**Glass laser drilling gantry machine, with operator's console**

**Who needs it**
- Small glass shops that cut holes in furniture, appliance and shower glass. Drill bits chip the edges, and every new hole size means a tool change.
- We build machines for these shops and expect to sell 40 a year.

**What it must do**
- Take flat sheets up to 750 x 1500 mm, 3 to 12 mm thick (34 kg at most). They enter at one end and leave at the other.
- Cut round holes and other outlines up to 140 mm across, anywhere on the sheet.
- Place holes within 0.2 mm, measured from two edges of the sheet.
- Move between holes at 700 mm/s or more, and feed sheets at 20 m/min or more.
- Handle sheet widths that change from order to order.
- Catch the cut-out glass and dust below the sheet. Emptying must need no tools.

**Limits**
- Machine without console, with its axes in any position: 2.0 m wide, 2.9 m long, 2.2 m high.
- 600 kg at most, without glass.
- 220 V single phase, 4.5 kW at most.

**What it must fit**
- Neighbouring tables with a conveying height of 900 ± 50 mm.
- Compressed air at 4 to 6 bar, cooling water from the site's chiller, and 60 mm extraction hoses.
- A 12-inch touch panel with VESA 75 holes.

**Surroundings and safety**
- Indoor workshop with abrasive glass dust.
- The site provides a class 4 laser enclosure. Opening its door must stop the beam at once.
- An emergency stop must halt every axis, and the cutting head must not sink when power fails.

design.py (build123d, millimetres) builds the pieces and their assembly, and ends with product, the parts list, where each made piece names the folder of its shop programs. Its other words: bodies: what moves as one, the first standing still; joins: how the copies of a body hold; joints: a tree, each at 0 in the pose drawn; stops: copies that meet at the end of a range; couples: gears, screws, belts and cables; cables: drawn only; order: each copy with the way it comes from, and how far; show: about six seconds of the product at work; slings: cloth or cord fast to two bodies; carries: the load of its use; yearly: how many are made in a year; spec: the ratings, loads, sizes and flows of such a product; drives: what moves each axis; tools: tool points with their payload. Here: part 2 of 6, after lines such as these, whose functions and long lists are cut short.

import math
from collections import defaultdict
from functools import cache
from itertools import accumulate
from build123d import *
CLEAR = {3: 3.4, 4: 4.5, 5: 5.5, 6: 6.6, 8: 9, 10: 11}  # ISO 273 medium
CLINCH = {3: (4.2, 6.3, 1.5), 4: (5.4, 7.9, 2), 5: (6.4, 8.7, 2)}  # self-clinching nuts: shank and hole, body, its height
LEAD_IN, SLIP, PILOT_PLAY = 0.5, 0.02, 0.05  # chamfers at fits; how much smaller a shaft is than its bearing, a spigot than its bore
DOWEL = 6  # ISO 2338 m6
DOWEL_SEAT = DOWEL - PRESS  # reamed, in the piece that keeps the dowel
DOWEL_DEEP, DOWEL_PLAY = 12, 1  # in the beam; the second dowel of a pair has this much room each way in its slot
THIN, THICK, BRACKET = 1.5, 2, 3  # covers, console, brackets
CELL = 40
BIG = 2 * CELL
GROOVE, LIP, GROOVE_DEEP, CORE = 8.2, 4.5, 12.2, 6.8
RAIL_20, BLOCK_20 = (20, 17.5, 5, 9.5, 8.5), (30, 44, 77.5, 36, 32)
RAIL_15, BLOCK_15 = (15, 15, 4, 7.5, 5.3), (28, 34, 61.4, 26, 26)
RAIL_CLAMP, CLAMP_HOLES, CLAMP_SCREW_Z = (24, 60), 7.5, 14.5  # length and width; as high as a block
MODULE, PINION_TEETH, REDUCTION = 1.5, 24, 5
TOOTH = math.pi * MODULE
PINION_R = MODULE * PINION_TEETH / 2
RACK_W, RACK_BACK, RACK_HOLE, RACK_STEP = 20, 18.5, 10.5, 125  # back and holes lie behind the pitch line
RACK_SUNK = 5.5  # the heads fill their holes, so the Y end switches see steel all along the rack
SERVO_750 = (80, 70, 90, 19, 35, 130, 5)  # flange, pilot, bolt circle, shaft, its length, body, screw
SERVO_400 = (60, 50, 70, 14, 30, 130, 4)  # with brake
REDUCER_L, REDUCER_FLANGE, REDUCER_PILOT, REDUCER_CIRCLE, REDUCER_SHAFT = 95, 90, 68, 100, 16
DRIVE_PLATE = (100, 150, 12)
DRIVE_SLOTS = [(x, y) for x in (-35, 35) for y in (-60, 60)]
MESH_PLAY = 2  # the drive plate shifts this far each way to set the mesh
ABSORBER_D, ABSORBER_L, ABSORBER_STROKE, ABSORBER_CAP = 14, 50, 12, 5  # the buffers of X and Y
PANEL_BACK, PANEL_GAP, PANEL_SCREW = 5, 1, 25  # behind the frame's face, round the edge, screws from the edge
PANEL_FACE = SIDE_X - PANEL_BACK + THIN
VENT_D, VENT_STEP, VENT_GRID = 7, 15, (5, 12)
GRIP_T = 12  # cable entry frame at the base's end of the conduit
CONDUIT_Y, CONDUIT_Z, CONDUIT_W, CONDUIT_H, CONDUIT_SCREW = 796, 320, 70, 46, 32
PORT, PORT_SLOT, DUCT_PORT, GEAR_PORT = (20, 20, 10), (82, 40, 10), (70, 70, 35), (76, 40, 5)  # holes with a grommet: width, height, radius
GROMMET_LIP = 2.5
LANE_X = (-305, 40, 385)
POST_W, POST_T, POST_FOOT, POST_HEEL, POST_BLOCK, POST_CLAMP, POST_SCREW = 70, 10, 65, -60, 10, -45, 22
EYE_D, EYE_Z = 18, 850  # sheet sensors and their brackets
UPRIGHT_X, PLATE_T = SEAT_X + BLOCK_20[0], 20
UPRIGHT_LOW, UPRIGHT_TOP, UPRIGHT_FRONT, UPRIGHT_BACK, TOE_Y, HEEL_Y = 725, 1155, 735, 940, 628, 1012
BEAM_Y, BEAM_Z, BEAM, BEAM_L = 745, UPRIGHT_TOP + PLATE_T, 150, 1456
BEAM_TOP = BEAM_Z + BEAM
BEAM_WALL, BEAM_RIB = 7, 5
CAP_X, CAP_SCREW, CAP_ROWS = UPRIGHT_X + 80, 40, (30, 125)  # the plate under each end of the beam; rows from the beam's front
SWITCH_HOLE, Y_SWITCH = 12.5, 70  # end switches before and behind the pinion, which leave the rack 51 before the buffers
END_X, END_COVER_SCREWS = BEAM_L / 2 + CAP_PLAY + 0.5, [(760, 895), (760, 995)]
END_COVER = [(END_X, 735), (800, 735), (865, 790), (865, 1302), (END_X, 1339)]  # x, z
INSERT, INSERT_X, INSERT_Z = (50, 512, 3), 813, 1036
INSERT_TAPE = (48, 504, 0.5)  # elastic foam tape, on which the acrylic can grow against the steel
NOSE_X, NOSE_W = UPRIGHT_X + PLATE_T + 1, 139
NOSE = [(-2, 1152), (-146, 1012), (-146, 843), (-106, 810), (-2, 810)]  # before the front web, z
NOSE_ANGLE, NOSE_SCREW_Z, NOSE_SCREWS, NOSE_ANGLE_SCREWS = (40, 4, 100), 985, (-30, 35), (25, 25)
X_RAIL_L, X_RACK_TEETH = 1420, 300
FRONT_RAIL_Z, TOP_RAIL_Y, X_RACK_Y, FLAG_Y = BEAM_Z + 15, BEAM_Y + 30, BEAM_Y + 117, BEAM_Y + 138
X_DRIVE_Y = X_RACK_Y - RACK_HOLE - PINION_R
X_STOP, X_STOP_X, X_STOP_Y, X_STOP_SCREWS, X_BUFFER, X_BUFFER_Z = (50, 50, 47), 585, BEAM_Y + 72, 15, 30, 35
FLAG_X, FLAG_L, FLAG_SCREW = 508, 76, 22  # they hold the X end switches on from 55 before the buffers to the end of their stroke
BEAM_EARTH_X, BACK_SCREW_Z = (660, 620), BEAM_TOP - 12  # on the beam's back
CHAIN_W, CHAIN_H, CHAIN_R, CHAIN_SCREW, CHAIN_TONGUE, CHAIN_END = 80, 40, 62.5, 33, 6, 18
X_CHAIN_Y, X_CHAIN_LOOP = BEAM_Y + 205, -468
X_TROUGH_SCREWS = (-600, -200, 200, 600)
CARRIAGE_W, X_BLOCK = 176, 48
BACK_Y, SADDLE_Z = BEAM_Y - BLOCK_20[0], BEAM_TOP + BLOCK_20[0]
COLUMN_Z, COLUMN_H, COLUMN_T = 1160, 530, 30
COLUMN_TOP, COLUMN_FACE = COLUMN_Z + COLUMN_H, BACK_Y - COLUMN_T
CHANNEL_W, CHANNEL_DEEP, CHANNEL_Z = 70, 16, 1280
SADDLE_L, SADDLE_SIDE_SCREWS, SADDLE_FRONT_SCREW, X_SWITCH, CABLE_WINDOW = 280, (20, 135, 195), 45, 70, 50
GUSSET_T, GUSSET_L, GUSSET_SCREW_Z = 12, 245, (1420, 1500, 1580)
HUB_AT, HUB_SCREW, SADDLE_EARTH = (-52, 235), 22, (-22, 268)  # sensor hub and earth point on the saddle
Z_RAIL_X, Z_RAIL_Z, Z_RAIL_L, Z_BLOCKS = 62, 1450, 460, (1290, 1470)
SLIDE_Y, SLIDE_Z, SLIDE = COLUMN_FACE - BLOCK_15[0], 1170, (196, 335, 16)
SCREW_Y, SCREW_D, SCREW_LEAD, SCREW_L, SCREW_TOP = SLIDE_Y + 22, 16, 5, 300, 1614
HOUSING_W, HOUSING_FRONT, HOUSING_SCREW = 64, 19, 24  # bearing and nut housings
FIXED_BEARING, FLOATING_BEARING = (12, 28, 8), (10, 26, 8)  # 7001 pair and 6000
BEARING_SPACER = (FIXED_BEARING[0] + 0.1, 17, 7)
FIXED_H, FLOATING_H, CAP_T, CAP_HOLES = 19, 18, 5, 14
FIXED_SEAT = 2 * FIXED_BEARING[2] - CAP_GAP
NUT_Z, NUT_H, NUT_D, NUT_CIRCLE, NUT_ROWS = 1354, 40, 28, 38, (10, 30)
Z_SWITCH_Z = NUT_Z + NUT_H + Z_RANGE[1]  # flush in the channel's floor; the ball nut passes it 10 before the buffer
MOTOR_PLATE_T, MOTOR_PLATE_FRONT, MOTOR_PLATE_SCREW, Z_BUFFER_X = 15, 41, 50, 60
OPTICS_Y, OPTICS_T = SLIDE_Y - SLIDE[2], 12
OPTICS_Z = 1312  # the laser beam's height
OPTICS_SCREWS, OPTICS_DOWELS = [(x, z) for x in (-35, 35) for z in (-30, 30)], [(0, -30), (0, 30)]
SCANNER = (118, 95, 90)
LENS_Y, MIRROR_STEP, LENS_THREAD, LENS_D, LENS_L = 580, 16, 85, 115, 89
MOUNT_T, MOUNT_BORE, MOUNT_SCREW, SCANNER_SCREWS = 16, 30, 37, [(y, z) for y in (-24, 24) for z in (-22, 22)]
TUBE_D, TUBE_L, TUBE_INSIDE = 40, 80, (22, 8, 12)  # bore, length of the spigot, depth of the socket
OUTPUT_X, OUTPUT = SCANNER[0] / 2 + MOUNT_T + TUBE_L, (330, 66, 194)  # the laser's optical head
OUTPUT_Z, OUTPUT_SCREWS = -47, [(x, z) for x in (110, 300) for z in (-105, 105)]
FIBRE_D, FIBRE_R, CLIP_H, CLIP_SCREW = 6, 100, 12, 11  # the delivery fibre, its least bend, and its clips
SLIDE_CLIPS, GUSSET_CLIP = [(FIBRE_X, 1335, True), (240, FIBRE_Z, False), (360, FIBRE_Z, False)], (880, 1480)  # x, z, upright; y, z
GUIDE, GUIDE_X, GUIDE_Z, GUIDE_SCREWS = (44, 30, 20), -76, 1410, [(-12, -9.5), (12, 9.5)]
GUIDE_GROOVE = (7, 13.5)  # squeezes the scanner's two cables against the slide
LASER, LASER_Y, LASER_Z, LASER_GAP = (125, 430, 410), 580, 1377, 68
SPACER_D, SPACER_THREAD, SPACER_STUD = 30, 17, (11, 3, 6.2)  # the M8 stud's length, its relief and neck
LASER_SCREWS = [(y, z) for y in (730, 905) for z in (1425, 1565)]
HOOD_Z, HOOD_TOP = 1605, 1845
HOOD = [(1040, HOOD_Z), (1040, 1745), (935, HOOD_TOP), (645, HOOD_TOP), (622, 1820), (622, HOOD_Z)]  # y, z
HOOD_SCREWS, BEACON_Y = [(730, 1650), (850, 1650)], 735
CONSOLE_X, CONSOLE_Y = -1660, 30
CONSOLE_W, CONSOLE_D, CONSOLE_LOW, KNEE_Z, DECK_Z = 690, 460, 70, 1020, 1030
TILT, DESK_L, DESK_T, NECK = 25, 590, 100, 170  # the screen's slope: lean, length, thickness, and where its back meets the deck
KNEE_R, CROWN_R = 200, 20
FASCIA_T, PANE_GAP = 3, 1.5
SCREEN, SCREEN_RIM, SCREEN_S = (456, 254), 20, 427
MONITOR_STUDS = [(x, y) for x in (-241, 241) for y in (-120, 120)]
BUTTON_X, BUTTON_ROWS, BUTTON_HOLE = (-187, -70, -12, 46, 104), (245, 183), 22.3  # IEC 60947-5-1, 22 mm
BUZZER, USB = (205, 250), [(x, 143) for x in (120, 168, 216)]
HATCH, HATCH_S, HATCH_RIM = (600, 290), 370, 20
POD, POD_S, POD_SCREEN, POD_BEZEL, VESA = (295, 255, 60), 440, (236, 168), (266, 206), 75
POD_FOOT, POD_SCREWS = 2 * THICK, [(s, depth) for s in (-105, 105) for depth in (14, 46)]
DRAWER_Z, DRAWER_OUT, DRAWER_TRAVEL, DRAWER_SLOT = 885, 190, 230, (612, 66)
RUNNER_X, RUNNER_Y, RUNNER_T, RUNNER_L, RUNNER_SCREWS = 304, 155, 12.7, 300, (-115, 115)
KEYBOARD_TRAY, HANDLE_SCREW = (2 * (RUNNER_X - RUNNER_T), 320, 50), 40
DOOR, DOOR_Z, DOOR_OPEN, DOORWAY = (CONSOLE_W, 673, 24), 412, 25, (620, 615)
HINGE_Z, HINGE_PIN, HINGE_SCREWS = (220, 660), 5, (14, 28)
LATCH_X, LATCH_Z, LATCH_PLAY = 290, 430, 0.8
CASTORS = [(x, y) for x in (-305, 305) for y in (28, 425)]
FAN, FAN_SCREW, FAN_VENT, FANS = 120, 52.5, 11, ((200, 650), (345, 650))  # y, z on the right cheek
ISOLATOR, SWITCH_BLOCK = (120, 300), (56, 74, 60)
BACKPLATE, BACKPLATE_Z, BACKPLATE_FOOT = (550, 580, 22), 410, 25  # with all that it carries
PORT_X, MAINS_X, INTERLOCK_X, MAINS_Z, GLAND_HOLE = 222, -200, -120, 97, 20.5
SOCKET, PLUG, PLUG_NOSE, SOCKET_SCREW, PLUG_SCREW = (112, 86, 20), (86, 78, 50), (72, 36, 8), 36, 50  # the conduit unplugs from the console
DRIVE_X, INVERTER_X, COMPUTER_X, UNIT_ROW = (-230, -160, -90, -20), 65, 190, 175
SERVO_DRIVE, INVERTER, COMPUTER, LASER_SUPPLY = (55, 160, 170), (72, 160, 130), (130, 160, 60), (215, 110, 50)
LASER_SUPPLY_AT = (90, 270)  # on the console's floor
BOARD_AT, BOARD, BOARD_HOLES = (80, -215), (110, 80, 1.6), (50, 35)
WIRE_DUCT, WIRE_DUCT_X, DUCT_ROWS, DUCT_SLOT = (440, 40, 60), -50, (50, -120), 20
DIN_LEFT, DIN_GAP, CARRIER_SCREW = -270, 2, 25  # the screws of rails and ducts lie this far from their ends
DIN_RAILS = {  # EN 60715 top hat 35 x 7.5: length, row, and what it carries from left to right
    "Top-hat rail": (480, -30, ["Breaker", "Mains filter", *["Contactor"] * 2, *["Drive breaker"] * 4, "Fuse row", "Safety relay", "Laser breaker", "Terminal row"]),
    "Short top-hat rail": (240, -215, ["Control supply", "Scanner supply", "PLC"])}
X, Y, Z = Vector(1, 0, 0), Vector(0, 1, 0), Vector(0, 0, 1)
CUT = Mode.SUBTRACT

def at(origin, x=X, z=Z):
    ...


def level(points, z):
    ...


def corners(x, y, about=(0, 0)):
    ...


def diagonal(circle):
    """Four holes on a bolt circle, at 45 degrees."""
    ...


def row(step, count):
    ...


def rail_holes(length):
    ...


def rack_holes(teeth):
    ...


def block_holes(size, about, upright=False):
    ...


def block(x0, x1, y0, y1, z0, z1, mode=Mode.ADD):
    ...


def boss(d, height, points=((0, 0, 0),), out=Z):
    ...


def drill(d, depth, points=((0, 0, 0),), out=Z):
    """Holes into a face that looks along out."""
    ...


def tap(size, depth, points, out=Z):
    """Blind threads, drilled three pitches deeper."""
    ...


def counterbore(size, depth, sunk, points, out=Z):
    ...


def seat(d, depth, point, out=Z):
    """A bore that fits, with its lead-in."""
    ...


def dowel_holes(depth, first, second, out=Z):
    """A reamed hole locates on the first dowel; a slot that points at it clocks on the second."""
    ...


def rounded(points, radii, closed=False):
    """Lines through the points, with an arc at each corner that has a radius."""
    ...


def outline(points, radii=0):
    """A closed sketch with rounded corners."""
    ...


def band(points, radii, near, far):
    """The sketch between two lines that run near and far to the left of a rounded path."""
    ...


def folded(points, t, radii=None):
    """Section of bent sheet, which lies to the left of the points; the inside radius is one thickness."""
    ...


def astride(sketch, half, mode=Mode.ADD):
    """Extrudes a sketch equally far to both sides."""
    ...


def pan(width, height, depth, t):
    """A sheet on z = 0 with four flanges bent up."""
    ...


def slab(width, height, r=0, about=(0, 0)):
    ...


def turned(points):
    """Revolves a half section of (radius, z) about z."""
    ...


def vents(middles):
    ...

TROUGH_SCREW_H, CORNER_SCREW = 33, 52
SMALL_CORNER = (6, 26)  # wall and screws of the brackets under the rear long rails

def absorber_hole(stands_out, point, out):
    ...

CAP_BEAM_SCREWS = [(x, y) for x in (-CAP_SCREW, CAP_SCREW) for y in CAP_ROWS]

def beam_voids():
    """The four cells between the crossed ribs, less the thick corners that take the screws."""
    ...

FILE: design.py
def make_beam():
    """Along z; x runs back from the front face and y up from the underside."""
    ends = [s * CAP_X for s in (-1, 1)]
    with BuildPart() as beam:
        block(0, BEAM, 0, BEAM, -BEAM_L / 2, BEAM_L / 2)
        astride(beam_voids(), BEAM_L / 2, CUT)
        tap(5, 13, [(0, FRONT_RAIL_Z - BEAM_Z, z) for z in rail_holes(X_RAIL_L)], -X)
        tap(5, 13, [(TOP_RAIL_Y - BEAM_Y, BEAM, z) for z in rail_holes(X_RAIL_L)] + [(X_RACK_Y - BEAM_Y, BEAM, z) for z in rack_holes(X_RACK_TEETH)], Y)
        tap(5, 11, [(BEAM, BACK_SCREW_Z - BEAM_Z, s * FLAG_X + u) for s in (-1, 1) for u in (-FLAG_SCREW, FLAG_SCREW)], X)
        tap(6, 12, [(BEAM, BACK_SCREW_Z - BEAM_Z, z) for z in BEAM_EARTH_X], X)
        drill(6, 12, [(X_STOP_Y - BEAM_Y + u, BEAM, s * (X_STOP_X + X_STOP[0] / 2)) for s in (-1, 1) for u in (-X_STOP_SCREWS, X_STOP_SCREWS)], Y)
        tap(8, 18, [(y, 0, end + x) for end in ends for x, y in CAP_BEAM_SCREWS], -Y)
        dowel_holes(DOWEL_DEEP, *[(y, 0, CAP_X) for y in CAP_ROWS], -Y)
        drill(5, BEAM_WALL, [(BEAM, X_TROUGH_Z + TROUGH_SCREW_H - BEAM_Z, z) for z in X_TROUGH_SCREWS], X)
    return beam.part


X_TROUGH_Z = SADDLE_Z - CHAIN_H - 2 * CHAIN_R - BRACKET
Y_TROUGH_Z = UPRIGHT_LOW - CHAIN_H - 2 * CHAIN_R - BRACKET


def make_drive_plate():
    width, height, t = DRIVE_PLATE
    with BuildPart() as plate:
        extrude(slab(width, height, 6), t)
        seat(REDUCER_PILOT, t, (0, 0, 0), -Z)
        counterbore(6, t, 6.5, level(diagonal(REDUCER_CIRCLE), t))
        with BuildSketch():
            with Locations(*DRIVE_SLOTS):
                SlotCenterToCenter(2 * MESH_PLAY, CLEAR[8], rotation=90)
        extrude(amount=t, mode=CUT)
    return plate.part


def make_x_stop():
    length, width, height = X_STOP
    with BuildPart() as stop:
        extrude(slab(length, width, 2), height)
        counterbore(6, height, 12, [(0, y, height) for y in (-X_STOP_SCREWS, X_STOP_SCREWS)])
        absorber_hole(X_BUFFER, (-length / 2, 0, X_BUFFER_Z), -X)
    return stop.part


def make_x_flag():
    """Round the beam's upper rear edge, which lies on the z axis."""
    with BuildPart() as flag:
        astride(folded([(BRACKET, -22), (BRACKET, 2 * BRACKET), (-20, 2 * BRACKET)], BRACKET), FLAG_L / 2)
        drill(CLEAR[5], BRACKET, [(BRACKET, BACK_SCREW_Z - BEAM_TOP, z) for z in (-FLAG_SCREW, FLAG_SCREW)], X)
    return flag.part


def end_cover_shape():
    return [(x - END_X, z - INSERT_Z) for x, z in END_COVER]


END_COVER_D = UPRIGHT_BACK - BEAM_Y - THIN


def make_end_cover_wall():
    with BuildPart() as wall:
        astride(folded(end_cover_shape(), THIN), END_COVER_D / 2)
    return wall.part


def make_end_cover_cheek():
    with BuildPart() as cheek:
        astride(outline(end_cover_shape(), [0, 2 * THIN, 2 * THIN, 2 * THIN, 0]), THIN / 2)
        drill(CLEAR[4], THIN, [(x - END_X, z - INSERT_Z, THIN / 2) for x, z in END_COVER_SCREWS])
    return cheek.part


def make_cover_insert():
    with BuildPart() as insert:
        extrude(slab(*INSERT[:2], 4), INSERT[2])
    return insert.part


def make_insert_tape():
    with BuildPart() as tape:
        extrude(slab(*INSERT_TAPE[:2]), INSERT_TAPE[2])
    return tape.part


def nose_shape():
    return [(y, z - NOSE_SCREW_Z) for y, z in NOSE]


def make_nose_wall():
    with BuildPart() as wall:
        astride(folded(nose_shape(), THIN), NOSE_W / 2 - THIN)
    return wall.part


def nose_cheek():
    astride(outline(nose_shape(), [0, 2 * THIN, 2 * THIN, 2 * THIN, 0]), THIN / 2)


def make_nose_outer_cheek():
    with BuildPart() as cheek:
        nose_cheek()
    return cheek.part


def make_nose_inner_cheek():
    with BuildPart() as cheek:
        nose_cheek()
        drill(CLEAR[4], THIN, [(NOSE_SCREWS[0], v, THIN / 2) for v in row(2 * NOSE_SCREWS[1], 2)])
    return cheek.part


def make_nose_angle():
    leg, t, length = NOSE_ANGLE
    with BuildPart() as angle:
        astride(outline([(0, 0), (leg, 0), (leg, t), (t, t), (t, leg), (0, leg)]), length / 2)
        drill(CLEAR[5], t, [(NOSE_ANGLE_SCREWS[0], t, z) for z in row(2 * NOSE_ANGLE_SCREWS[1], 2)], Y)
        drill(4, t, [(0, -NOSE_SCREWS[0], z) for z in row(2 * NOSE_SCREWS[1], 2)], -X)
    return angle.part


# ================================================================ carriage
FIXED_Z, FLOATING_Z = SCREW_TOP + FIXED_SEAT - FIXED_H, SCREW_TOP - SCREW_L - FLOATING_H
HOUSING_BACK = COLUMN_FACE + CHANNEL_DEEP - SCREW_Y
COLUMN_BLOCK_SCREWS = [p for x in (-X_BLOCK, X_BLOCK) for p in block_holes(BLOCK_20, (x, FRONT_RAIL_Z - COLUMN_Z))]
COLUMN_SADDLE_SCREWS = [(x, SADDLE_Z + PLATE_T / 2 - COLUMN_Z) for x in (-SADDLE_FRONT_SCREW, SADDLE_FRONT_SCREW)]
SADDLE_BLOCK_SCREWS = [p for x in (-X_BLOCK, X_BLOCK) for p in block_holes(BLOCK_20, (x, TOP_RAIL_Y - BACK_Y))]


def make_carriage_column():
    """The upright plate that carries the Z rails; y runs up and z toward the front."""
    half, low = CARRIAGE_W / 2, CHANNEL_Z - COLUMN_Z
    with BuildPart() as column:
        block(-half, half, 0, COLUMN_H, 0, COLUMN_T)
        extrude(Plane.XY.offset(COLUMN_T - CHANNEL_DEEP) * slab(CHANNEL_W, COLUMN_H, 10, (0, low + COLUMN_H / 2)), CHANNEL_DEEP, mode=CUT)
        counterbore(5, COLUMN_T, 16, level(COLUMN_BLOCK_SCREWS, COLUMN_T))
        counterbore(6, COLUMN_T, 17, level(COLUMN_SADDLE_SCREWS, COLUMN_T))
        tap(4, 12, [(x, Z_RAIL_Z + v - COLUMN_Z, COLUMN_T) for x in (-Z_RAIL_X, Z_RAIL_X) for v in rail_holes(Z_RAIL_L)])
        drill(6, COLUMN_T, [(x, z - COLUMN_Z, COLUMN_T) for x in (-HOUSING_SCREW, HOUSING_SCREW) for z in (FIXED_Z + FIXED_H / 2, FLOATING_Z + FLOATING_H / 2)])
        drill(12, COLUMN_T, [(0, Z_SWITCH_Z - COLUMN_Z, COLUMN_T)])
        for side in (-1, 1):
            tap(6, 15, [(side * half, z - COLUMN_Z, COLUMN_T / 2) for z in GUSSET_SCREW_Z], side * X)
        tap(6, 15, [(x, COLUMN_H, COLUMN_T / 2) for x in (-MOTOR_PLATE_SCREW, MOTOR_PLATE_SCREW)], Y)
    return column.part


def make_carriage_saddle():
    half, drive, chain = CARRIAGE_W / 2, X_DRIVE_Y - BACK_Y, X_CHAIN_Y - BACK_Y
    with BuildPart() as saddle:
        extrude(outline([(-half, 0), (half, 0), (half, SADDLE_L), (-half, SADDLE_L)], [0, 0, 6, 6]), PLATE_T)
        seat(REDUCER_PILOT + 2 * MESH_PLAY, PLATE_T, (0, drive, PLATE_T))
        extrude(slab(34, 70, 7, (CABLE_WINDOW, chain)), PLATE_T, mode=CUT)
        counterbore(5, PLATE_T, 6, level(SADDLE_BLOCK_SCREWS + [(0, chain + v) for v in (-CHAIN_SCREW, CHAIN_SCREW)], PLATE_T))
        drill(8, PLATE_T, [(x, drive + y, PLATE_T) for x, y in DRIVE_SLOTS])
        drill(SWITCH_HOLE, PLATE_T, [(x, FLAG_Y - BACK_Y, PLATE_T) for x in (-X_SWITCH, X_SWITCH)])
        drill(4, PLATE_T, [(HUB_AT[0], HUB_AT[1] + v, PLATE_T) for v in (-HUB_SCREW, HUB_SCREW)])
        drill(6, PLATE_T, [(*SADDLE_EARTH, PLATE_T)])
        for side in (-1, 1):
            tap(6, 15, [(side * half, y, PLATE_T / 2) for y in SADDLE_SIDE_SCREWS], side * X)
        tap(6, 15, [(x, 0, PLATE_T / 2) for x, _ in COLUMN_SADDLE_SCREWS], -Y)
    return saddle.part


def on_gusset(points):
    return [(y - COLUMN_FACE, z - SADDLE_Z) for y, z in points]


GUSSET_SCREWS = [(COLUMN_FACE + COLUMN_T / 2, z) for z in GUSSET_SCREW_Z] + [(BACK_Y + y, SADDLE_Z + PLATE_T / 2) for y in SADDLE_SIDE_SCREWS]


def make_carriage_gusset():
    height = COLUMN_TOP - SADDLE_Z
    with BuildPart() as gusset:
        extrude(outline([(0, 0), (GUSSET_L, 0), (GUSSET_L, height - 70), (GUSSET_L - 60, height), (0, height)], [2, 5, 5, 5, 2]), GUSSET_T)
        drill(CLEAR[6], GUSSET_T, level(on_gusset(GUSSET_SCREWS), GUSSET_T))
        drill(CLEAR[8], GUSSET_T, level(on_gusset(LASER_SCREWS), GUSSET_T))
        drill(4, GUSSET_T, level(on_gusset([*HOOD_SCREWS, (GUSSET_CLIP[0] - CLIP_SCREW, GUSSET_CLIP[1])]), GUSSET_T))
    return gusset.part


def make_laser_spacer():
    """Its stud screws into the laser; a bar through the cross hole tightens it."""
    r, (stud, relief, neck) = SPACER_D / 2, SPACER_STUD
    with BuildPart() as spacer:
        turned([(0, -stud), (3.2, -stud), (4, 0.8 - stud), (4, -relief), (neck / 2, -relief), (neck / 2, 0), (r - LEAD_IN, 0), (r, LEAD_IN), (r, LASER_GAP - LEAD_IN), (r - LEAD_IN, LASER_GAP), (0, LASER_GAP)])
        tap(8, SPACER_THREAD, [(0, 0, LASER_GAP)])
        drill(6.5, SPACER_D, [(r, 0, 20)], X)
    return spacer.part


Z_STOP_Y = SLIDE_Y - SLIDE[2] / 2 - SCREW_Y


def make_motor_plate():
    t, back = MOTOR_PLATE_T, BACK_Y - SCREW_Y
    with BuildPart() as plate:
        extrude(slab(CARRIAGE_W, back + MOTOR_PLATE_FRONT, 3, (0, (back - MOTOR_PLATE_FRONT) / 2)), t)
        seat(SERVO_400[1], t, (0, 0, t))  # 60 mm servo flange
        drill(4, t, level(diagonal(SERVO_400[2]) + [(Z_BUFFER_X, Z_STOP_Y)], t))
        counterbore(6, t, 7, [(x, back - COLUMN_T / 2, t) for x in (-MOTOR_PLATE_SCREW, MOTOR_PLATE_SCREW)])
    return plate.part


def housing(height):
    """A block round the ball screw, screwed from the front into the column's channel."""
    block(-HOUSING_W / 2, HOUSING_W / 2, -HOUSING_FRONT, HOUSING_BACK, 0, height)
    counterbore(6, HOUSING_FRONT + HOUSING_BACK, 7, [(x, -HOUSING_FRONT, height / 2) for x in (-HOUSING_SCREW, HOUSING_SCREW)], -Y)


def make_fixed_housing():
    with BuildPart() as part:
        housing(FIXED_H)
        drill(24, FIXED_H, [(0, 0, FIXED_H)])
        seat(FIXED_BEARING[1], FIXED_SEAT, (0, 0, FIXED_H))
        tap(4, 9, level(corners(CAP_HOLES, CAP_HOLES), FIXED_H))
    return part.part


def make_floating_housing():
    with BuildPart() as part:
        housing(FLOATING_H)
        seat(FLOATING_BEARING[1], FLOATING_H, (0, 0, FLOATING_H))
    return part.part


def make_bearing_cap():
    with BuildPart() as cap:
        extrude(slab(2 * HOUSING_FRONT + 2, 2 * HOUSING_FRONT + 2, 4), CAP_T)
        drill(24, CAP_T, [(0, 0, CAP_T)])
        drill(CLEAR[4], CAP_T, level(corners(CAP_HOLES, CAP_HOLES), CAP_T))
    return cap.part


def make_bearing_spacer():
    bore, d, length = BEARING_SPACER
    with BuildPart() as spacer:
        boss(d, length)
        drill(bore, length, out=-Z)
    return spacer.part


NUT_BLOCK_SCREWS = [(x, z) for x in (-HOUSING_SCREW, HOUSING_SCREW) for z in NUT_ROWS]


def make_nut_housing():
    with BuildPart() as part:
        block(-HOUSING_W / 2, HOUSING_W / 2, SLIDE_Y - SCREW_Y, HOUSING_BACK - 2, 0, NUT_H)
        seat(NUT_D, NUT_H, (0, 0, NUT_H))
        tap(5, 12, level(diagonal(NUT_CIRCLE), NUT_H))
        tap(6, 14, [(x, SLIDE_Y - SCREW_Y, z) for x, z in NUT_BLOCK_SCREWS], -Y)
    return part.part


def hood_shape():
    return [(y - BEACON_Y, z - HOOD_TOP) for y, z in HOOD]


def make_hood_wall():
    with BuildPart() as wall:
        astride(folded(hood_shape(), THIN), CARRIAGE_W / 2 + GUSSET_T)
        drill(BUTTON_HOLE, THIN, out=Y)
    return wall.part


def make_hood_cheek():
    with BuildPart() as cheek:
        astride(outline(hood_shape(), [0, *[2 * THIN] * 4, 0]), THIN / 2)
        drill(CLEAR[4], THIN, [(y - BEACON_Y, z - HOOD_TOP, THIN / 2) for y, z in HOOD_SCREWS])
    return cheek.part


# ================================================================ slide and optics
SLIDE_BLOCK_SCREWS = [p for x in (-Z_RAIL_X, Z_RAIL_X) for z in Z_BLOCKS for p in block_holes(BLOCK_15, (x, z - SLIDE_Z), upright=True)]
SLIDE_NUT_SCREWS = [(x, NUT_Z + z - SLIDE_Z) for x, z in NUT_BLOCK_SCREWS]
MOUNT_X = SCANNER[0] / 2
BEAM_IN_Y = LENS_Y + MIRROR_STEP  # the beam enters behind the lens axis


def make_slide_plate():
    width, height, t = SLIDE
    with BuildPart() as plate:
        extrude(slab(width, height, 3, (0, height / 2)), t)
        counterbore(4, t, 5, level(SLIDE_BLOCK_SCREWS, t))
        counterbore(6, t, 7, level(SLIDE_NUT_SCREWS, t))
        drill(6, t, [(x, OPTICS_Z + z - SLIDE_Z, t) for x, z in OPTICS_SCREWS])
        drill(DOWEL_SEAT, t, [(x, OPTICS_Z + z - SLIDE_Z, t) for x, z in OPTICS_DOWELS])
        drill(4, t, [(GUIDE_X + u, GUIDE_Z - v - SLIDE_Z, t) for u, v in GUIDE_SCREWS])
    return plate.part


def make_optics_plate():
    neck, top, low, end = SCANNER[2] / 2, OUTPUT_Z + 118, OUTPUT_Z - 115, OUTPUT_X + 315
    with BuildPart() as plate:
        extrude(outline([(-55, -neck), (115, -neck), (115, low), (end, low), (end, top), (235, top), (209, neck), (-55, neck)], [3, 10, 5, 5, 5, 5, 10, 3]), OPTICS_T)
        counterbore(6, OPTICS_T, 6.5, level(OPTICS_SCREWS, OPTICS_T))
        dowel_holes(OPTICS_T, *level(OPTICS_DOWELS, OPTICS_T))
        counterbore(6, OPTICS_T, 6.5, [(MOUNT_X + MOUNT_T / 2, z, 0) for z in (-MOUNT_SCREW, MOUNT_SCREW)], -Z)
        drill(5, OPTICS_T, [(OUTPUT_X + x, OUTPUT_Z + z, OPTICS_T) for x, z in OUTPUT_SCREWS])
        drill(4, OPTICS_T, [(x + CLIP_SCREW * upright, z - CLIP_SCREW * (not upright) - OPTICS_Z, OPTICS_T) for x, z, upright in SLIDE_CLIPS])
    return plate.part


def make_scanner_mount():
    """About the beam, which runs along z; x runs back to the optics plate."""
    back = OPTICS_Y - OPTICS_T - BEAM_IN_Y
    with BuildPart() as mount:
        extrude(outline([(back - SCANNER[1] + 20, -SCANNER[2] / 2), (back, -SCANNER[2] / 2), (back, SCANNER[2] / 2), (back - SCANNER[1] + 20, SCANNER[2] / 2)], [8, 0, 0, 8]), MOUNT_T)
        seat(MOUNT_BORE, MOUNT_T, (0, 0, MOUNT_T))
        counterbore(5, MOUNT_T, 6, level(SCANNER_SCREWS, MOUNT_T))
        tap(6, 13, [(back, y, MOUNT_T / 2) for y in (-MOUNT_SCREW, MOUNT_SCREW)], X)
    return mount.part


def make_beam_tube():
    r, fit, mouth, (bore, spigot, socket) = TUBE_D / 2, (MOUNT_BORE - PILOT_PLAY) / 2, MOUNT_BORE / 2, TUBE_INSIDE
    with BuildPart() as tube:
        turned([(bore / 2, -spigot), (fit - LEAD_IN, -spigot), (fit, LEAD_IN - spigot), (fit, 0), (r, 0), (r, TUBE_L),
                (mouth + LEAD_IN, TUBE_L), (mouth, TUBE_L - LEAD_IN), (mouth, TUBE_L - socket), (bore / 2, TUBE_L - socket)])
    return tube.part


def make_cable_guide():
    """Its top lies on the slide."""
    width, height, t = GUIDE
    with BuildPart() as guide:
        extrude(slab(width, height, 2), t)
        block(-width, width, -GUIDE_GROOVE[0] / 2, GUIDE_GROOVE[0] / 2, t - GUIDE_GROOVE[1], t, CUT)
        drill(CLEAR[4], t, level(GUIDE_SCREWS, t))
    return guide.part


# ================================================================ console
DESK = Plane((0, 0, KNEE_Z), x_dir=X, z_dir=(0, -math.cos(math.radians(TILT)), math.sin(math.radians(TILT))))
INSIDE_W = CONSOLE_W - 2 * THICK
SEAM = DESK_L - 45  # front and rear sheets meet on the back of the desk
BUTTONS = [(x, s) for s in BUTTON_ROWS for x in BUTTON_X] + [BUZZER, *USB]
HATCH_SCREWS = corners(HATCH[0] / 2 + HATCH_RIM / 2, HATCH[1] / 2 - 20, (0, HATCH_S))
BACKPLATE_SCREWS = corners(BACKPLATE[0] / 2 + BACKPLATE_FOOT / 2 + 2, BACKPLATE[1] / 2 - 30)
SOCKET_SCREWS = corners(SOCKET_SCREW, SOCKET_SCREW, (PORT_X, CONDUIT_Z))


def on_desk(s, depth=0):
    """(y, z) of the place s up the desk's slope and depth behind its face."""
    point = DESK.from_local_coords((0, s, -depth))
    return point.Y, point.Z


def desk_points(points, depth=0):
    return [DESK.from_local_coords((x, s, -depth)) for x, s in points]


CONSOLE_REAR = [(CONSOLE_D, CONSOLE_LOW), (CONSOLE_D, DECK_Z), on_desk(NECK, DESK_T), on_desk(SEAM, DESK_T)]
CONSOLE_FRONT = [on_desk(SEAM, DESK_T), on_desk(DESK_L, DESK_T), on_desk(DESK_L), (0, KNEE_Z), (0, CONSOLE_LOW)]
REAR_RADII, FRONT_RADII = [CROWN_R, CROWN_R], [CROWN_R, CROWN_R, KNEE_R]


def make_console_front():
    with BuildPart() as front:
        astride(Plane.YZ * folded(CONSOLE_FRONT, THICK, FRONT_RADII), INSIDE_W / 2)
        extrude(Plane.XZ * slab(*DOORWAY, 5, (0, DOOR_Z)), -THICK, mode=CUT)
        extrude(Plane.XZ * slab(*DRAWER_SLOT, 3, (0, DRAWER_Z)), -THICK, mode=CUT)
        extrude(DESK * slab(SCREEN[0] + 6, SCREEN[1] + 6, 3, (0, SCREEN_S)), -THICK, mode=CUT)
        drill(CLEAR[4], THICK, desk_points([(x, SCREEN_S + s) for x, s in MONITOR_STUDS]), DESK.z_dir)
        drill(BUTTON_HOLE, THICK, desk_points(BUTTONS), DESK.z_dir)
    return front.part


def make_console_rear():
    with BuildPart() as rear:
        astride(Plane.YZ * folded(CONSOLE_REAR, THICK, REAR_RADII), INSIDE_W / 2)
        extrude(DESK.offset(-DESK_T) * slab(*HATCH, 5, (0, HATCH_S)), THICK, mode=CUT)
        drill(CLINCH[4][0], THICK, desk_points(HATCH_SCREWS, DESK_T), -DESK.z_dir)
        drill(CLEAR[5], THICK, [(x, CONSOLE_D, BACKPLATE_Z + z) for x, z in BACKPLATE_SCREWS], Y)
        extrude(Plane.XZ.offset(-CONSOLE_D) * slab(*GEAR_PORT, (PORT_X, CONDUIT_Z)), THICK, mode=CUT)
        drill(CLINCH[4][0], THICK, [(x, CONSOLE_D, z) for x, z in SOCKET_SCREWS], Y)
        drill(GLAND_HOLE, THICK, [(MAINS_X, CONSOLE_D, MAINS_Z)], Y)
        drill(BUTTON_HOLE, THICK, [(INTERLOCK_X, CONSOLE_D, MAINS_Z)], Y)
        drill(VENT_D, THICK, [(x, CONSOLE_D, z) for x, z in vents([(-120, 850), (120, 850)])], Y)  # air inlet
    return rear.part


def console_cheek():
    extrude(outline(CONSOLE_REAR[:-1] + CONSOLE_FRONT[1:], [0, *REAR_RADII, *FRONT_RADII, 0]), THICK)


def make_console_cheek_left():
    with BuildPart() as cheek:
        console_cheek()
        drill(CLINCH[4][0], THICK, [(HINGE_SCREWS[0], z + v, THICK) for z in HINGE_Z for v in (-HINGE_SCREWS[1], HINGE_SCREWS[1])])
    return cheek.part


def make_console_cheek_right():
    with BuildPart() as cheek:
        console_cheek()
        for y, z in FANS:
            drill(CLEAR[4], THICK, level(corners(FAN_SCREW, FAN_SCREW, (y, z)), THICK))
            drill(FAN_VENT, THICK, [(y + u, z + v, THICK) for u in row(15, 7) for v in row(15, 7) if math.hypot(u, v) < 52])
        drill(BUTTON_HOLE, THICK, [(*ISOLATOR, THICK)])
        drill(CLINCH[5][0], THICK, [(*on_desk(POD_S + s, depth), THICK) for s, depth in POD_SCREWS])
        drill(PORT[0], THICK, [(*on_desk(POD_S, POD[2] / 2), THICK)])
    return cheek.part


def make_console_floor():
    with BuildPart() as floor:
        block(-INSIDE_W / 2, INSIDE_W / 2, THICK, CONSOLE_D - THICK, 0, BRACKET)
        drill(CLEAR[10], BRACKET, level(CASTORS, BRACKET))
        drill(CLINCH[4][0], BRACKET, level(unit_screws(LASER_SUPPLY_AT, LASER_SUPPLY), BRACKET))
    return floor.part


def make_hatch():
    with BuildPart() as hatch:
        extrude(slab(HATCH[0] + 2 * HATCH_RIM, HATCH[1] + HATCH_RIM, 5), THIN)
        drill(CLEAR[4], THIN, [(x, s - HATCH_S, THIN) for x, s in HATCH_SCREWS])
    return hatch.part


def make_fascia():
    with BuildPart() as fascia:
        with BuildSketch():
            with BuildLine():
                Polyline((-300, 622), (-300, 230), (-268, 105), (268, 105), (300, 230), (300, 622))
                ThreePointArc((300, 622), (0, 682), (-300, 622))
            make_face()
            low, waist, top = vertices().group_by(Axis.Y)
            fillet(low, 40)
            fillet(waist, 200)
            fillet(top, 12)
            with Locations((0, SCREEN_S)):
                RectangleRounded(SCREEN[0] + 2 * SCREEN_RIM + 1, SCREEN[1] + 2 * SCREEN_RIM + 1, 3, mode=CUT)
        extrude(amount=FASCIA_T)
        drill(BUTTON_HOLE, FASCIA_T, level(BUTTONS, FASCIA_T))
    return fascia.part

def make_pod_shell():
    """The box of the side screen; its face lies on z = 0, and the foot is welded into its open end."""
    width, height, depth = POD
    with BuildPart() as shell:
        pan(width, height, depth, THICK)
        block(-width, POD_FOOT - width / 2, -height, height, 0, depth, CUT)
        extrude(slab(POD_SCREEN[0] + 10, POD_SCREEN[1] + 18, 3), THICK, mode=CUT)
    return shell.part


def make_pod_foot():
    _, height, depth = POD
    with BuildPart() as foot:
        extrude(outline([(-height / 2, 0), (height / 2, 0), (height / 2, depth), (-height / 2, depth)], [2 * THICK, 2 * THICK, 0, 0]), POD_FOOT)
        drill(CLEAR[5], POD_FOOT, level(POD_SCREWS, POD_FOOT))
        drill(PORT[0], POD_FOOT, [(0, depth / 2, POD_FOOT)])
    return foot.part


def make_pod_back():
    with BuildPart() as back:
        extrude(slab(*POD[:2], 2 * THICK), THICK)
        drill(CLEAR[4], THICK, level(corners(VESA / 2, VESA / 2), THICK))  # VESA 75
    return back.part


def make_runner_channel():
    """Welded to a cheek by its edges; the runner lies on its web at x = 0."""
    leg = INSIDE_W / 2 - RUNNER_X
    with BuildPart() as channel:
        astride(folded([(leg, 25), (0, 25), (0, -25), (leg, -25)], THICK), RUNNER_L / 2)
        drill(CLINCH[4][0], THICK, [(0, 0, z) for z in RUNNER_SCREWS], -X)
    return channel.part


def make_keyboard_tray():
    width, depth, height = KEYBOARD_TRAY
    with BuildPart() as tray:
        pan(width, depth, height, THIN)
        drill(CLEAR[4], width, [(width / 2, RUNNER_Y + y - depth / 2, height / 2) for y in RUNNER_SCREWS], X)
        drill(CLEAR[4], THIN, [(x, -depth / 2, height / 2) for x in (-HANDLE_SCREW, HANDLE_SCREW)], -Y)
    return tray.part


def make_drawer_front():
    with BuildPart() as front:
        extrude(slab(DRAWER_SLOT[0] + 10, DRAWER_SLOT[1] + 8, 2), THICK)
        drill(CLEAR[4], THICK, [(x, 0, THICK) for x in (-HANDLE_SCREW, HANDLE_SCREW)])
    return front.part


def make_door():
    """Its face lies on z = 0; y runs down."""
    width, height, depth = DOOR
    with BuildPart() as door:
        pan(width, height, depth, THICK)
        drill(CLINCH[4][0], THICK, [(-width / 2, DOOR_Z - z + v, depth - HINGE_SCREWS[0] + 2) for z in HINGE_Z for v in (-HINGE_SCREWS[1], HINGE_SCREWS[1])], -X)
        drill(BUTTON_HOLE, THICK, [(LATCH_X, DOOR_Z - LATCH_Z, THICK)])
    return door.part


def unit_screws(about, size):
    """A unit hangs by an ear above and an ear below."""
    return [(about[0], about[1] + s * (size[1] / 2 + 6)) for s in (-1, 1)]


PANEL_UNITS = [*[("Servo drive", (x, UNIT_ROW), SERVO_DRIVE) for x in DRIVE_X], ("Inverter", (INVERTER_X, UNIT_ROW), INVERTER), ("Computer", (COMPUTER_X, UNIT_ROW), COMPUTER)]
RAIL_SCREWS = [(DIN_LEFT + x, y) for length, y, _ in DIN_RAILS.values() for x in (CARRIER_SCREW, length - CARRIER_SCREW)]
DUCT_SCREWS = [(WIRE_DUCT_X + x, y) for y in DUCT_ROWS for x in row(WIRE_DUCT[0] - 2 * CARRIER_SCREW, 2)]
GEAR_SCREWS = [p for _, about, size in PANEL_UNITS for p in unit_screws(about, size)] + RAIL_SCREWS + DUCT_SCREWS


def make_backplate():
    """The gear stands on z = 0; the feet lie behind it."""
    half, height, deep = BACKPLATE[0] / 2, BACKPLATE[1], BACKPLATE[2]
    hat = [(half + BACKPLATE_FOOT, THICK - deep), (half, THICK - deep), (half, 0), (-half, 0), (-half, THICK - deep), (-half - BACKPLATE_FOOT, THICK - deep)]
    with BuildPart() as plate:
        astride(Plane.XZ * folded(hat, THICK, [THICK, 2 * THICK, 2 * THICK, THICK]), height / 2)
        drill(CLINCH[5][0], THICK, level(BACKPLATE_SCREWS, THICK - deep))
        drill(CLINCH[4][0], THICK, level(GEAR_SCREWS, 0))
        drill(CLINCH[3][0], THICK, level(corners(*BOARD_HOLES, BOARD_AT), 0))
        extrude(slab(*GEAR_PORT, (PORT_X, CONDUIT_Z - BACKPLATE_Z)), -THICK, mode=CUT)
    return plate.part


def make_interface_board():
    with BuildPart() as board:
        extrude(slab(*BOARD[:2]), BOARD[2])
        drill(3.2, BOARD[2], level(corners(*BOARD_HOLES), BOARD[2]))
    return board.part


# ================================================================ bought parts: fasteners and frame fittings
SOCKET_HEAD = {3: (5.5, 2.5), 4: (7, 3), 5: (8.5, 4), 6: (10, 5), 8: (13, 6)}  # head, key
BUTTON_HEAD = {4: (7.6, 2.2, 2.5), 5: (9.5, 2.75, 3), 6: (10.5, 3.3, 4), 8: (14, 4.4, 5)}  # head, height, key


def hexagon(flats, z0, z1, mode=Mode.ADD):
    corner = flats / 3 ** 0.5
    extrude(Plane.XY.offset(z0) * outline([(corner * math.cos(k * math.pi / 3), corner * math.sin(k * math.pi / 3)) for k in range(6)]), z1 - z0, mode=mode)


def make_screw(size, length):
    head, key = SOCKET_HEAD[size]
    with BuildPart() as screw:
        turned([(0, -length), (size / 2 - 0.5, -length), (size / 2, 0.5 - length), (size / 2, 0), (head / 2, 0), (head / 2, 0.9 * size), (head / 2 - 0.1 * size, size), (0, size)])
        hexagon(key, size / 2, size, CUT)
    return screw.part


def make_button_screw(size, length):
    head, high, key = BUTTON_HEAD[size]
    with BuildPart() as screw:
        revolve(Plane.XZ * outline([(0, -length), (size / 2 - 0.5, -length), (size / 2, 0.5 - length), (size / 2, 0), (head / 2, 0), (head / 2, 0.15 * high), (0.36 * head, 0.75 * high), (0.22 * head, high), (0, high)]), Axis.Z)
        hexagon(key, 0.4 * high, high, CUT)
    return screw.part


def make_set_screw(size, length):
    with BuildPart() as screw:
        turned([(0, -length), (size / 2 - 0.6, -length), (size / 2, 0.6 - length), (size / 2, 0), (0, 0)])
        hexagon(size / 2, -2, 0, CUT)
    return screw.part


def make_nut(size, flats, height):
    with BuildPart() as nut:
        hexagon(flats, 0, height)
        drill(size, height, out=-Z)
    return nut.part


def make_lock_nut(size, flats, height, collar):
    with BuildPart() as nut:
        hexagon(flats, 0, height)
        boss(0.94 * flats, collar)
        drill(size, collar, out=-Z)
    return nut.part


def make_clinch_nut(size):
    shank, body, height = CLINCH[size]
    with BuildPart() as nut:
        turned([(size / 2, -0.9), (shank / 2, -0.9), (shank / 2, 0), (body / 2, 0), (body / 2, height), (size / 2, height)])
    return nut.part


def make_earth_stud():
    with BuildPart() as stud:
        boss(12, 1)
        boss(6, 12)
    return stud.part


def make_ring(bore, outside, width):
    with BuildPart() as ring:
        boss(outside, width)
        drill(bore, width, out=-Z)
    return ring.part


def ball_track(size, gap):
    """Where the balls lie between the two rings."""
    r, middle, ball = size[0] / 2 + 0.16 * (size[1] - size[0]) + gap, size[2] / 2, 0.25 * size[2] - gap
    return [(r, size[2]), (r, middle + ball), (r - 0.8, middle + ball), (r - 0.8, middle - ball), (r, middle - ball), (r, 0)]


def make_inner_ring(size):
    with BuildPart() as ring:
        turned([(size[0] / 2, 0), (size[0] / 2, size[2]), *ball_track(size, 0)])
    return ring.part


def make_outer_ring(size):
    with BuildPart() as ring:
        turned([(size[1] / 2, 0), (size[1] / 2, size[2]), *ball_track(size, 0.05)])
    return ring.part


def make_dowel():
    with BuildPart() as pin:
        boss(DOWEL, 20)
        chamfer(pin.edges().filter_by(GeomType.CIRCLE), 0.6)
    return pin.part


def make_slot_nut():
    """Its shoulders bear under the groove's lips at z = 0."""
    half = [(4.35, -6.4), (6.75, -4), (6.75, 0), (3.9, 0), (3.9, 1.2)]
    with BuildPart() as nut:
        astride(Plane.YZ * outline(half + [(-y, z) for y, z in half[::-1]]), 10)
        drill(6, 8, [(0, 0, 1.2)])
    return nut.part


def make_panel_block():
    """A set screw jams its foot in a groove that runs along x; the panel lies on its +y face."""
    with BuildPart() as part:
        block(-12.5, 12.5, -8, CELL / 2 - PANEL_BACK, 0, 36)
        block(-8, 8, -4, 4, -LIP, 0)
        block(-8, 8, -6.5, 6.5, -LIP - 4, -LIP)
        drill(5, 12, [(0, CELL / 2 - PANEL_BACK, PANEL_SCREW + PANEL_GAP)], Y)
        drill(5, 36 + LIP + 4, [(0, 0, 36)])
        drill(CLEAR[5], 36, [(0, 0, 36)])
    return part.part


def make_corner_bracket():
    """In the corner between z = 0 above it and y = 0 behind it."""
    with BuildPart() as bracket:
        astride(Plane.YZ * outline([(0, 0), (-BIG, 0), (-BIG, -10), (-10, -BIG), (0, -BIG)]), CELL)
        block(-CELL + 5, CELL - 5, -BIG, -10, -BIG, -10, CUT)
        drill(CLEAR[6], 10, [(x, -CORNER_SCREW, 0) for x in (-20, 20)])
        drill(CLEAR[6], 10, [(x, 0, -CORNER_SCREW) for x in (-20, 20)], Y)
    return bracket.part


def make_small_corner_bracket():
    wall, hole = SMALL_CORNER
    with BuildPart() as bracket:
        astride(Plane.YZ * outline([(0, 0), (-CELL, 0), (-CELL, -wall), (-wall, -CELL), (0, -CELL)]), CELL / 2 - 2)
        block(6 - CELL / 2, CELL / 2 - 6, -CELL, -wall, -CELL, -wall, CUT)
        drill(CLEAR[6], wall, [(0, -hole, 0)])
        drill(CLEAR[6], wall, [(0, 0, -hole)], Y)
    return bracket.part


def make_levelling_foot():
    with BuildPart() as foot:
        turned([(0, 0), (36, 0), (38, 2), (38, 14), (30, 20), (12, 24), (8, 24), (8, 99), (7, 100), (0, 100)])
    return foot.part


def make_shock_absorber():
    """The threaded body lies below z = 0; the plunger is drawn standing out, in one piece with it."""
    r, tip = ABSORBER_D / 2, ABSORBER_STROKE + ABSORBER_CAP
    with BuildPart() as absorber:
        turned([(0, -ABSORBER_L), (r - 1, -ABSORBER_L), (r, 1 - ABSORBER_L), (r, 0), (2.5, 0), (2.5, ABSORBER_STROKE), (r - 1, ABSORBER_STROKE), (r - 1, tip - 1), (r - 2, tip), (0, tip)])
    return absorber.part


def make_stud_buffer(d, height, stud, length):
    with BuildPart() as buffer:
        boss(d, height)
        fillet(buffer.edges().sort_by(Axis.Z)[-1], 2)
        boss(stud, length, out=-Z)
    return buffer.part


# ================================================================ bought parts: guides and drives
def rail_section(size, play=0):
    w, h = size[0] / 2 + play, size[1]
    half = [(w, -play), (w, 0.45 * h), (w - 0.135 * size[0], 0.58 * h), (w - 0.135 * size[0], 0.68 * h), (w, 0.8 * h), (w, h + play)]
    return Plane.YZ * outline(half + [(-y, z) for y, z in half[::-1]])


def make_rail(size, length):
    holes = [(x, 0, size[1]) for x in rail_holes(length)]
    with BuildPart() as rail:
        astride(rail_section(size), length / 2)
        drill(size[2] + 0.8, size[1], holes)
        drill(size[3], size[4], holes)
    return rail.part


def make_guide_block(rail, size):
    high, wide, long = size[:3]
    with BuildPart() as part:
        block(-0.33 * long, 0.33 * long, -wide / 2, wide / 2, 4.6, high)
        block(-long / 2, long / 2, 0.7 - wide / 2, wide / 2 - 0.7, 4.6, high - 1.3)  # end caps and seals
        astride(rail_section(rail, 0.1), long, CUT)
        drill(rail[2], rail[2] + 2, level(block_holes(size, (0, 0)), high))
    return part.part


def make_rail_clamp():
    """Its screw presses the rail's head against the opposite jaw; the loose jaw under the screw isn't drawn."""
    (long, wide), high = RAIL_CLAMP, BLOCK_20[0]
    with BuildPart() as clamp:
        block(-long / 2, long / 2, -wide / 2, wide / 2, 4.6, high)
        astride(rail_section(RAIL_20), long, CUT)
        drill(5, 7, level(corners(CLAMP_HOLES, CLAMP_HOLES), high))
        drill(6, (wide - RAIL_20[0]) / 2, [(0, -wide / 2, CLAMP_SCREW_Z)], -Y)
    return clamp.part


def make_rail_bellows():
    """Roofs the middle rail from one lane's post to the next; its frames ride on the rail."""
    half, high = (LANE_X[1] - LANE_X[0] + POST_HEEL - POST_FOOT) / 2, BLOCK_20[0] + POST_T
    pleats = [(x, high - 7 * (k % 2)) for k, x in enumerate(row((half - 4) / 10, 21))]
    with BuildPart() as bellows:
        astride(Plane.XZ * outline([(half, 2), (half, high), *pleats[::-1], (-half, high), (-half, 2)]), POST_W / 2)
        astride(Plane.XZ * outline([(half - 4, 0), *[(x, z - 1.5) for x, z in pleats[::-1]], (4 - half, 0)]), POST_W / 2 - 1, CUT)
        astride(rail_section(RAIL_20, 0.2), half, CUT)
    return bellows.part


def make_rack(teeth):
    """Along x, up to its pitch line on y = 0; the teeth point toward +y."""
    with BuildPart() as rack:
        block(-teeth * TOOTH / 2, teeth * TOOTH / 2, -RACK_BACK, 0, 0, RACK_W)  # without teeth
        counterbore(5, RACK_W, RACK_SUNK, [(x, -RACK_HOLE, RACK_W) for x in rack_holes(teeth)])
    return rack.part


PINION_SCREW = (0, 16, 35)


def make_pinion():
    """On the reducer's shaft, measured from the reducer's face; keyway and set screw lie toward +y."""
    flanks = [(PINION_R - 1.25 * MODULE, -0.36), (PINION_R - 0.1, -0.25), (PINION_R - 0.1, 0.25), (PINION_R - 1.25 * MODULE, 0.36)]  # teeth end at the pitch circle
    turns = [(r, 2 * math.pi * (k + share) / PINION_TEETH) for k in range(PINION_TEETH) for r, share in flanks]
    with BuildPart() as pinion:
        extrude(Plane.XY.offset(41) * outline([(r * math.cos(a), r * math.sin(a)) for r, a in turns]), 18)
        boss(32, 12, [(0, 0, 29)])
        drill(REDUCER_SHAFT, 30, [(0, 0, 59)])
        block(-2.5, 2.5, 0, 10.3, 29, 59, CUT)
        drill(5, 8, [PINION_SCREW], Y)
    return pinion.part


HUB_CLAMP, COUPLING_CLAMPS = (5, 14.5, -82), [(11, -4, z) for z in (5.5, 29.5)]  # under the heads of the clamping screws


def make_reducer_case():
    with BuildPart() as case:
        extrude(slab(REDUCER_FLANGE, REDUCER_FLANGE, 6), -14)
        boss(80, REDUCER_L, out=-Z)
        extrude(Plane.XY.offset(-REDUCER_L) * slab(SERVO_750[0], SERVO_750[0], 5), 20)
        boss(REDUCER_PILOT - 0.03, 26)
        drill(25.1, 71, [(0, 0, 26)])
        drill(50.1, 20.2, [(0, 0, -19.9)])  # planet carrier
        drill(36.1, 52, [(0, 0, -REDUCER_L)], -Z)
        drill(48, 22, [(0, 0, -REDUCER_L)], -Z)
        drill(10, SERVO_750[0] / 2, [(SERVO_750[0] / 2, *HUB_CLAMP[1:])], X)  # for the key
        drill(SERVO_750[1] + 0.03, 4, [(0, 0, -REDUCER_L)], -Z)
        drill(6, 12, level(diagonal(REDUCER_CIRCLE), 0))
        drill(5, 14, level(diagonal(SERVO_750[2]), -REDUCER_L), -Z)
    return case.part


def make_reducer_output():
    with BuildPart() as shaft:
        turned([(0, -43), (12.5, -43), (12.5, -40), (25, -40), (25, -20), (12.5, -20), (12.5, 29), (REDUCER_SHAFT / 2 - 0.01, 29), (REDUCER_SHAFT / 2 - 0.01, 58), (7, 59), (0, 59)])
        block(-2.49, 2.49, 0, 10, 30, 57)  # key 5 x 5, DIN 6885
    return shaft.part


def make_reducer_input():
    with BuildPart() as hub:
        boss(36, 45, [(0, 0, -88.5)])
        boss(44, 13, [(0, 0, -88.5)])
        drill(SERVO_750[3], 30, [(0, 0, -88.5)], -Z)
        block(-0.5, 0.5, 0, 22, -88.5, -62, CUT)
        drill(9, 20, [HUB_CLAMP], -X)
        drill(5, 22, [HUB_CLAMP], X)
        drill(CLEAR[5], HUB_CLAMP[0], [HUB_CLAMP], X)
    return hub.part


def make_servo_case(size):
    """The flange's face lies on z = 0; the plugs stand toward +y."""
    flange, pilot, circle, shaft, _, length, screw = size
    half, cut = flange / 2, 0.3 * flange
    eight = [(half, cut - half), (half, half - cut), (half - cut, half), (cut - half, half), (-half, half - cut), (-half, cut - half), (cut - half, -half), (half - cut, -half)]
    with BuildPart() as case:
        extrude(slab(flange, flange, 4), -8)
        extrude(outline(eight, 2), -length)
        boss(pilot - 0.02, 3)
        block(-11, 11, 0, half + 14, 8 - length, 42 - length)
        drill(shaft + 1.1, length - 17, [(0, 0, 3)])
        drill(half + 0.6, length - 49.8, [(0, 0, -14.9)])
        drill(CLEAR[screw], 8, level(diagonal(circle), 0))
    return case.part


def make_servo_rotor(size):
    flange, _, _, shaft, out, length, _ = size
    r, journal = shaft / 2, shaft / 2 + 0.5
    with BuildPart() as rotor:
        turned([(0, 21 - length), (journal, 21 - length), (journal, 35 - length), (flange / 4, 35 - length), (flange / 4, -15), (journal, -15), (journal, 3), (r, 3), (r, out - 1), (r - 1, out), (0, out)])
    return rotor.part


def make_ball_screw():
    """The shoulder of the fixed bearing lies on z = 0, the thread below it."""
    r, fixed, loose, end = SCREW_D / 2, FIXED_BEARING[0] / 2, FLOATING_BEARING[0] / 2, -SCREW_L
    with BuildPart() as screw:
        turned([(0, end - 11), (loose, end - 11), (loose, end - 9.1), (4.8, end - 9.1), (4.8, end - 8), (loose, end - 8), (loose, end), (r - 0.8, end), (r, end + 0.8),
                (r, -0.8), (r - 0.8, 0), (fixed, 0), (fixed, 36), (5, 36), (5, 50.5), (4.5, 51), (0, 51)])
    return screw.part


def make_ball_nut():
    with BuildPart() as nut:
        boss(48, 10)
        block(-24, 24, -20, 20, 0, 10, Mode.INTERSECT)
        boss(NUT_D - 0.02, NUT_H, out=-Z)
        drill(SCREW_D + 0.4, NUT_H + 10, [(0, 0, 10)])
        drill(CLEAR[5], 10, level(diagonal(NUT_CIRCLE), 10))
    return nut.part


def make_circlip():
    with BuildPart() as clip:
        boss(13.2, 1)
        drill(9.6, 1, out=-Z)
        block(0, 8, -1, 1, 0, 1, CUT)
    return clip.part


def make_coupling():
    with BuildPart() as coupling:
        turned([(5, 0), (15, 0), (15, 12), (12, 12), (12, 23), (15, 23), (15, 35), (SERVO_400[3] / 2, 35), (SERVO_400[3] / 2, 20), (5, 20)])
        block(0, 15, -0.5, 0.5, 0, 11, CUT)
        block(0, 15, -0.5, 0.5, 24, 35, CUT)
        drill(7.4, 12, COUPLING_CLAMPS, Y)
        drill(4, 18, COUPLING_CLAMPS, -Y)
        drill(CLEAR[4], 4, COUPLING_CLAMPS, -Y)
    return coupling.part


def make_barrel_sensor(d, length):
    """Threaded all along; its face lies on z = 0 and looks down."""
    with BuildPart() as sensor:
        turned([(0, 0), (d / 2 - 0.7, 0), (d / 2, 0.7), (d / 2, length), (4, length), (3, length + 5), (0, length + 5)])
    return sensor.part


def make_eye_lens():
    with BuildPart() as lens:
        boss(EYE_D - 0.5, 12, out=-Z)
        fillet(lens.edges().sort_by(Axis.Z)[0], 3)
    return lens.part


def linked_band(path, radii, height):
    """The side of a chain or ribbed conduit, notched between its links."""
    line = Wire(rounded(path, radii))
    count = int(line.length // 35)
    spots = [(line.position_at(k / count), line.tangent_at(k / count)) for k in range(1, count)]
    notch = Face.make_rect(8, 3)
    return band(path, radii, -height / 2, height / 2) - [at(point + Z.cross(way) * side * height / 2, way) * notch for point, way in spots for side in (-1, 1)]


def make_chain(fixed, moving):
    """The loop turns about z; the runs reach along -x to the lower, fixed end and to the upper, moving one."""
    path, radii, half = [(CHAIN_END - fixed, -CHAIN_R), (CHAIN_R, -CHAIN_R), (CHAIN_R, CHAIN_R), (CHAIN_END - moving, CHAIN_R)], [CHAIN_R] * 2, CHAIN_H / 2
    with BuildPart() as chain:
        astride(linked_band(path, radii, CHAIN_H), CHAIN_W / 2)
        astride(band(path, radii, 3 - half, half - 3), CHAIN_W / 2 - 4, CUT)
    return chain.part


def make_chain_end():
    """Lies on y = 0 with its screws on x = 0; the links go on toward +x."""
    with BuildPart() as end:
        block(-8, CHAIN_END, 0, CHAIN_TONGUE, -CHAIN_W / 2, CHAIN_W / 2)
        for side in (-1, 1):
            block(8, CHAIN_END, 0, CHAIN_H, side * CHAIN_W / 2, side * (CHAIN_W / 2 - 4))
        drill(CLEAR[5], CHAIN_TONGUE, [(0, 0, z) for z in (-CHAIN_SCREW, CHAIN_SCREW)], -Y)
    return end.part


CONDUIT_PATH = [(-PANEL_FACE, CONDUIT_Y), (-665, CONDUIT_Y), (-665, 1110), (CONSOLE_X + PORT_X, 1110), (CONSOLE_X + PORT_X, CONSOLE_Y + CONSOLE_D + SOCKET[2] + PLUG[2])]
CONDUIT_R = 60
LOOM_SLOTS = [(a, b) for a in row(9, 7) for b in row(-8.5, 3)]  # where the cables lie in conduit and chains: seven columns, each with the thickest outermost
LOOM_HOLE = 8.2


def make_cord_grip():
    with BuildPart() as grip:
        extrude(slab(CONDUIT_W + 4, 2 * CONDUIT_SCREW + 14, 4), GRIP_T)
        drill(LOOM_HOLE, GRIP_T, level(LOOM_SLOTS, GRIP_T))
        drill(4, GRIP_T, [(0, y, GRIP_T) for y in (-CONDUIT_SCREW, CONDUIT_SCREW)])
    return grip.part


def make_conduit_socket():
    width, height, depth = SOCKET
    with BuildPart() as socket:
        extrude(slab(width, height, 6), depth)
        extrude(Plane.XY.offset(depth) * slab(PLUG_NOSE[0] + 0.4, PLUG_NOSE[1] + 0.4, 2), -PLUG_NOSE[2] - 0.2, mode=CUT)
        drill(LOOM_HOLE, depth, level(LOOM_SLOTS, depth))
        counterbore(4, depth, depth - 6, level(corners(SOCKET_SCREW, SOCKET_SCREW), depth))
        drill(4, 10, [(x, 0, depth) for x in (-PLUG_SCREW, PLUG_SCREW)])
    return socket.part


def make_conduit_plug():
    """Its nose enters the socket below z = 0; the conduit is screwed to its back."""
    width, height, depth = PLUG
    with BuildPart() as plug:
        extrude(slab(width, height, 6), depth)
        extrude(slab(SOCKET[0], 24, 6), 5)
        extrude(slab(*PLUG_NOSE[:2], 2), -PLUG_NOSE[2])
        drill(LOOM_HOLE, depth + PLUG_NOSE[2], level(LOOM_SLOTS, depth))
        drill(CLEAR[4], 5, [(x, 0, 5) for x in (-PLUG_SCREW, PLUG_SCREW)])
        drill(4, 14, [(0, y, depth) for y in (-CONDUIT_SCREW, CONDUIT_SCREW)])
    return plug.part


def make_grommet(width, height, r, wall):
    with BuildPart() as grommet:
        extrude(slab(width, height, r), wall)
        for z in (-GROMMET_LIP, wall):
            extrude(Plane.XY.offset(z) * slab(width + 2, height + 2, r + 1), GROMMET_LIP)
        extrude(Plane.XY.offset(-GROMMET_LIP) * slab(width - 6, height - 6, r - 3), wall + 2 * GROMMET_LIP, mode=CUT)
    return grommet.part
